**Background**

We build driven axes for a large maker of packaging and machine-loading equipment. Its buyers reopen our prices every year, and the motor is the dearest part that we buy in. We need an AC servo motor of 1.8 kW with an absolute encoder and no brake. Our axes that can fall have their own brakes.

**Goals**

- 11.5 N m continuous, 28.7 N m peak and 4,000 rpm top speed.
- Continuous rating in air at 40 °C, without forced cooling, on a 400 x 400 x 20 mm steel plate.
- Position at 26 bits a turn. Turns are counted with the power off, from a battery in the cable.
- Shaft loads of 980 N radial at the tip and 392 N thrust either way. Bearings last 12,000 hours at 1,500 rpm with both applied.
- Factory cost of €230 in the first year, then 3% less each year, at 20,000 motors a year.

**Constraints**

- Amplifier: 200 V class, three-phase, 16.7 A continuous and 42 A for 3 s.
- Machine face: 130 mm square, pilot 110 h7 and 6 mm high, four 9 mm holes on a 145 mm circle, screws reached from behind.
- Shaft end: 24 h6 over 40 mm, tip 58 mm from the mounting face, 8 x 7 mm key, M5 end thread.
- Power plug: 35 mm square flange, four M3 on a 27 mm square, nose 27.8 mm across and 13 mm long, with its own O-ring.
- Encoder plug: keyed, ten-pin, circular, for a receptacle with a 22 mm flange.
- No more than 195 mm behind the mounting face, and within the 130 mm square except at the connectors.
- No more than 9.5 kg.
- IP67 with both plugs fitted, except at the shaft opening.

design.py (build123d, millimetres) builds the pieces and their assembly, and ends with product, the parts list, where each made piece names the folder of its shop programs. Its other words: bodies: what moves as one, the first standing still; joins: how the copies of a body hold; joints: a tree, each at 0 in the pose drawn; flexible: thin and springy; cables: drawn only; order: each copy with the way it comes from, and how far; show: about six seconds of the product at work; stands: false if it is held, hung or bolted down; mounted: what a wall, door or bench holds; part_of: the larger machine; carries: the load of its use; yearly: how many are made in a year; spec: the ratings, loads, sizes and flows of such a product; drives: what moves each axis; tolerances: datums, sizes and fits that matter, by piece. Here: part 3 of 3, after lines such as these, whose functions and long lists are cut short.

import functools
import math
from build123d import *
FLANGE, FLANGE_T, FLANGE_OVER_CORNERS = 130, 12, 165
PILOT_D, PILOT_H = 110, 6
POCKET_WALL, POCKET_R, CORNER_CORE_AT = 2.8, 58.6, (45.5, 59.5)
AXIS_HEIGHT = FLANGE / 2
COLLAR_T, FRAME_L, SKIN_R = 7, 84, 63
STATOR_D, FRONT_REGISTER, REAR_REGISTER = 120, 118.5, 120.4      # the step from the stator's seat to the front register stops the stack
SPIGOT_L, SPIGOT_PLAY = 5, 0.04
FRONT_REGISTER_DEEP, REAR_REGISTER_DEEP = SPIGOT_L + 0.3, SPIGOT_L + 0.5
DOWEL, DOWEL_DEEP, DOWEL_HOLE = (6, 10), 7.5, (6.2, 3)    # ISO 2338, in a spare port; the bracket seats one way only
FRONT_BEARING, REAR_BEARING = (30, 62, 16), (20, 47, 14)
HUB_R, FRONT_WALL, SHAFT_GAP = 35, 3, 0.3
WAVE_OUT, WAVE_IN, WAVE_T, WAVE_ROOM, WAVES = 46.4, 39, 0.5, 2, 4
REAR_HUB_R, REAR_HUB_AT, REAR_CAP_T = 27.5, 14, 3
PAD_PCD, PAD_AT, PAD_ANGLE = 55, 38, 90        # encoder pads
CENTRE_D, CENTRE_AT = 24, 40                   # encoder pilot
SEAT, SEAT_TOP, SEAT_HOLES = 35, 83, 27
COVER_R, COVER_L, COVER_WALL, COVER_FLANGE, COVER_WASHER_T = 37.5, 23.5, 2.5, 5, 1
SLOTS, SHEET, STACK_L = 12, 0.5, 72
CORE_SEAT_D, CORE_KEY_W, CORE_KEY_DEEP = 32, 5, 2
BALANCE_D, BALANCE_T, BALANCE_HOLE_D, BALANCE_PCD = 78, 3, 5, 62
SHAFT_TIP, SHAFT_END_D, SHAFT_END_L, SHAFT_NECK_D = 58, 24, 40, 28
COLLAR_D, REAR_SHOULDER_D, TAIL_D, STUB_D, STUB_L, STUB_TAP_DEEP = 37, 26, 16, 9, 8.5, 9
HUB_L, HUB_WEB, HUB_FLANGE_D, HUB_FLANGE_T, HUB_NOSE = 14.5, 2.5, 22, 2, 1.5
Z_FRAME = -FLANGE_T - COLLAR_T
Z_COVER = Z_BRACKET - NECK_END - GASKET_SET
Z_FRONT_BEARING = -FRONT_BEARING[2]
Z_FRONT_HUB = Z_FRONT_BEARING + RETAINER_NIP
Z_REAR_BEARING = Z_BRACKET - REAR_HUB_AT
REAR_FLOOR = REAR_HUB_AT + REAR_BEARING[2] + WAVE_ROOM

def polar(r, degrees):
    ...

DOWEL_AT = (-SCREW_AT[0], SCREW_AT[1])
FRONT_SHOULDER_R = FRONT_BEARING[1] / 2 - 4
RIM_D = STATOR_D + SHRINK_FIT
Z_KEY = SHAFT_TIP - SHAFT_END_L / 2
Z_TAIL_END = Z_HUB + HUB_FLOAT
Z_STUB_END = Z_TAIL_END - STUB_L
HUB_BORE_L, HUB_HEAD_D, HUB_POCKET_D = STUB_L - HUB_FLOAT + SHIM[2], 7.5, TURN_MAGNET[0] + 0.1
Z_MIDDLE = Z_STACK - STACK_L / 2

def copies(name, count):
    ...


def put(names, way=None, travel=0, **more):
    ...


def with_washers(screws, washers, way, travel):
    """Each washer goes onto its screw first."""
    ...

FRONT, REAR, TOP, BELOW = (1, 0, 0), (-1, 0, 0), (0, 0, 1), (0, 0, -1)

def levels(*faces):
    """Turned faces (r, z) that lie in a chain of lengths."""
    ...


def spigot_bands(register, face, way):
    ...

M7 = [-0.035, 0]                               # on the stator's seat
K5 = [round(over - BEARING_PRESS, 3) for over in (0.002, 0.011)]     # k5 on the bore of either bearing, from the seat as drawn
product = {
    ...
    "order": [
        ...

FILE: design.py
        put("Harness plug-1", REAR, 8),  # the motor is then turned against a master encoder, and its commutation offset and error table are stored
        {"group": "cover", "steps": [put("Encoder cover-1"), put("Cover gasket-1", FRONT, 8), put("Receptacle gasket-1", TOP, 5),
                                     put("Encoder receptacle-1", TOP, 15), put(copies("Receptacle screw, thread lock", 4), TOP, 18)]},
        put("@cover", REAR, 30), *with_washers(copies("Cover screw, thread lock", 4), copies("Cover washer", 4), REAR, 35),
        put("Key-1", TOP, 10),
    ],
    "show": [{"move": {"shaft": 90}, "seconds": 0.7}, {"move": {"shaft": 180}, "seconds": 0.7}, {"move": {"shaft": 1260}, "seconds": 2.6, "steady": True},
             {"move": {"shaft": 0}, "seconds": 2}],
    "stands": False,
    "part_of": "machine axis with its servo amplifier",
    "mounted": ["Front flange-1"],
    "carries": [{"on": ["Shaft-1"], "newtons": 980}],
    # The lengths from the front bearing to the wave washer are held to 0.05, which keeps its preload between 90 and 155 N
    "tolerances": {
        "Front flange": {"general": "ISO 2768-mK", "datums": [[0, POCKET_R - 1.5, 0], [PILOT_D / 2, 0, PILOT_H / 2]],
                         "features": [{"at": [PILOT_D / 2, 0, PILOT_H / 2], "size": "h7"}, *spigot_bands(FRONT_REGISTER, Z_FRAME, -1),
                                      {"at": [FRONT_BEARING[1] / 2, 0, Z_FRONT_BEARING / 2], "size": "H7", "position": 0.04, "ra": 1.6},
                                      *levels((FRONT_SHOULDER_R + 2, 0), (HUB_R - 2, Z_FRONT_HUB), (SKIN_R - 1, Z_FRAME))]},
        "Rear bracket": {"general": "ISO 2768-mK", "datums": [[SKIN_R - 1, 0, 0], [(REAR_REGISTER - SPIGOT_PLAY) / 2, 0, SPIGOT_L - 1]],
                         "features": [{"at": [REAR_BEARING[1] / 2, 0, -REAR_HUB_AT - REAR_BEARING[2] / 2], "size": "H7", "position": 0.04, "ra": 1.6},
                                      *spigot_bands(REAR_REGISTER, 0, 1), {"at": [CENTRE_D / 2, 0, 1 - CENTRE_AT], "size": "h8", "position": 0.08},
                                      {"at": [*DOWEL_AT, -DOWEL_HOLE[1] / 2], "size": "H10", "position": 0.08},
                                      *levels((WAVE_IN / 2, -REAR_FLOOR)), {"at": [2.6, PAD_PCD / 2, -PAD_AT], "place": 0.05}]},
        "Frame": {"general": "ISO 2768-mK", "datums": [[SKIN_R - 1, 0, -FRAME_L], [STATOR_D / 2, 0, -FRAME_L / 2]],
                  "features": [{"at": [STATOR_D / 2, 0, -FRAME_L / 2], "size": M7},
                               *({"at": [d / 2, 0, z], "size": "H7", "position": 0.04, "ra": 1.6} for d, z in ((FRONT_REGISTER, -3), (REAR_REGISTER, 3 - FRAME_L))),
                               {"at": [*DOWEL_AT, 3 - FRAME_L], "size": "H7", "position": 0.08},
                               *levels((SKIN_R - 1, 0), ((FRONT_REGISTER + STATOR_D) / 4, -FRONT_REGISTER_DEEP))]},
        "Stator lamination": {"general": "ISO 2768-mK", "features": [{"at": [*polar(RIM_D / 2, 45), SHEET / 2], "size": [0, 0.03]}]},  # from a ground carbide die
        "Balance ring": {"general": "ISO 2768-mK", "features": [{"at": [CORE_SEAT_D / 2, 0, BALANCE_T / 2], "size": "H6"}]},
        "Shaft": {"general": "ISO 2768-mK", "datums": [[COLLAR_D / 2 - 1.5, 0, Z_FRONT_BEARING], [FRONT_BEARING[0] / 2, 0, Z_FRONT_BEARING / 2]],
                  "features": [{"at": [SHAFT_END_D / 2, 0, Z_KEY], "size": "h6", "position": 0.02, "ra": 0.8},
                               *({"at": [size[0] / 2, 0, z], "size": K5, "position": 0.015, "ra": 0.8}
                                 for size, z in ((FRONT_BEARING, Z_FRONT_BEARING / 2), (REAR_BEARING, Z_REAR_BEARING - REAR_BEARING[2] / 2))),
                               {"at": [CORE_SEAT_D / 2, 0, Z_MIDDLE], "size": "h5", "position": 0.02},
                               {"at": [STUB_D / 2, 0, Z_TAIL_END - STUB_L / 2], "size": "h5", "position": 0.015},
                               *levels((REAR_SHOULDER_D / 2 - 1.5, Z_REAR_BEARING), (STUB_D / 2 - 1.2, Z_STUB_END))]},
        "Encoder hub": {"general": "ISO 2768-fH", "datums": [[STUB_D / 2 - 1, 0, HUB_BORE_L], [STUB_D / 2, 0, HUB_BORE_L / 2]],
                        "features": [{"at": [STUB_D / 2, 0, HUB_BORE_L / 2], "size": "H6"}, {"at": [HUB_FLANGE_D / 2 - 1, 0, HUB_L - HUB_NOSE], "place": 0.03}]},
    },
    "spec": {
        "size": [SHAFT_TIP - Z_COVER + COVER_L, FLANGE, AXIS_HEIGHT + SEAT_TOP],
        "grams": 8600,
        "volts": 200, "watts": 1800, "rpm": 4000,
        "ip": 67,  # only with both plugs fitted, and not at the shaft opening, which has no lip seal in this version
        "ambient": 90,  # the air under the encoder's cover at the rated torque
        "mates": [["Front flange-1", "PCD 145"], ["Shaft-1", "M5"], ["Rear bracket-1", "holes 27"]],
        "loads": [{"on": "Shaft-1", "newtons": 980, "way": [0, 0, -1], "at": [SHAFT_TIP, 0, AXIS_HEIGHT]},
                  {"on": "Shaft-1", "newtons": 392, "way": list(REAR), "at": [SHAFT_TIP, 0, AXIS_HEIGHT]},
                  {"joint": "shaft", "newton_metres": 28.7}],
    },
}
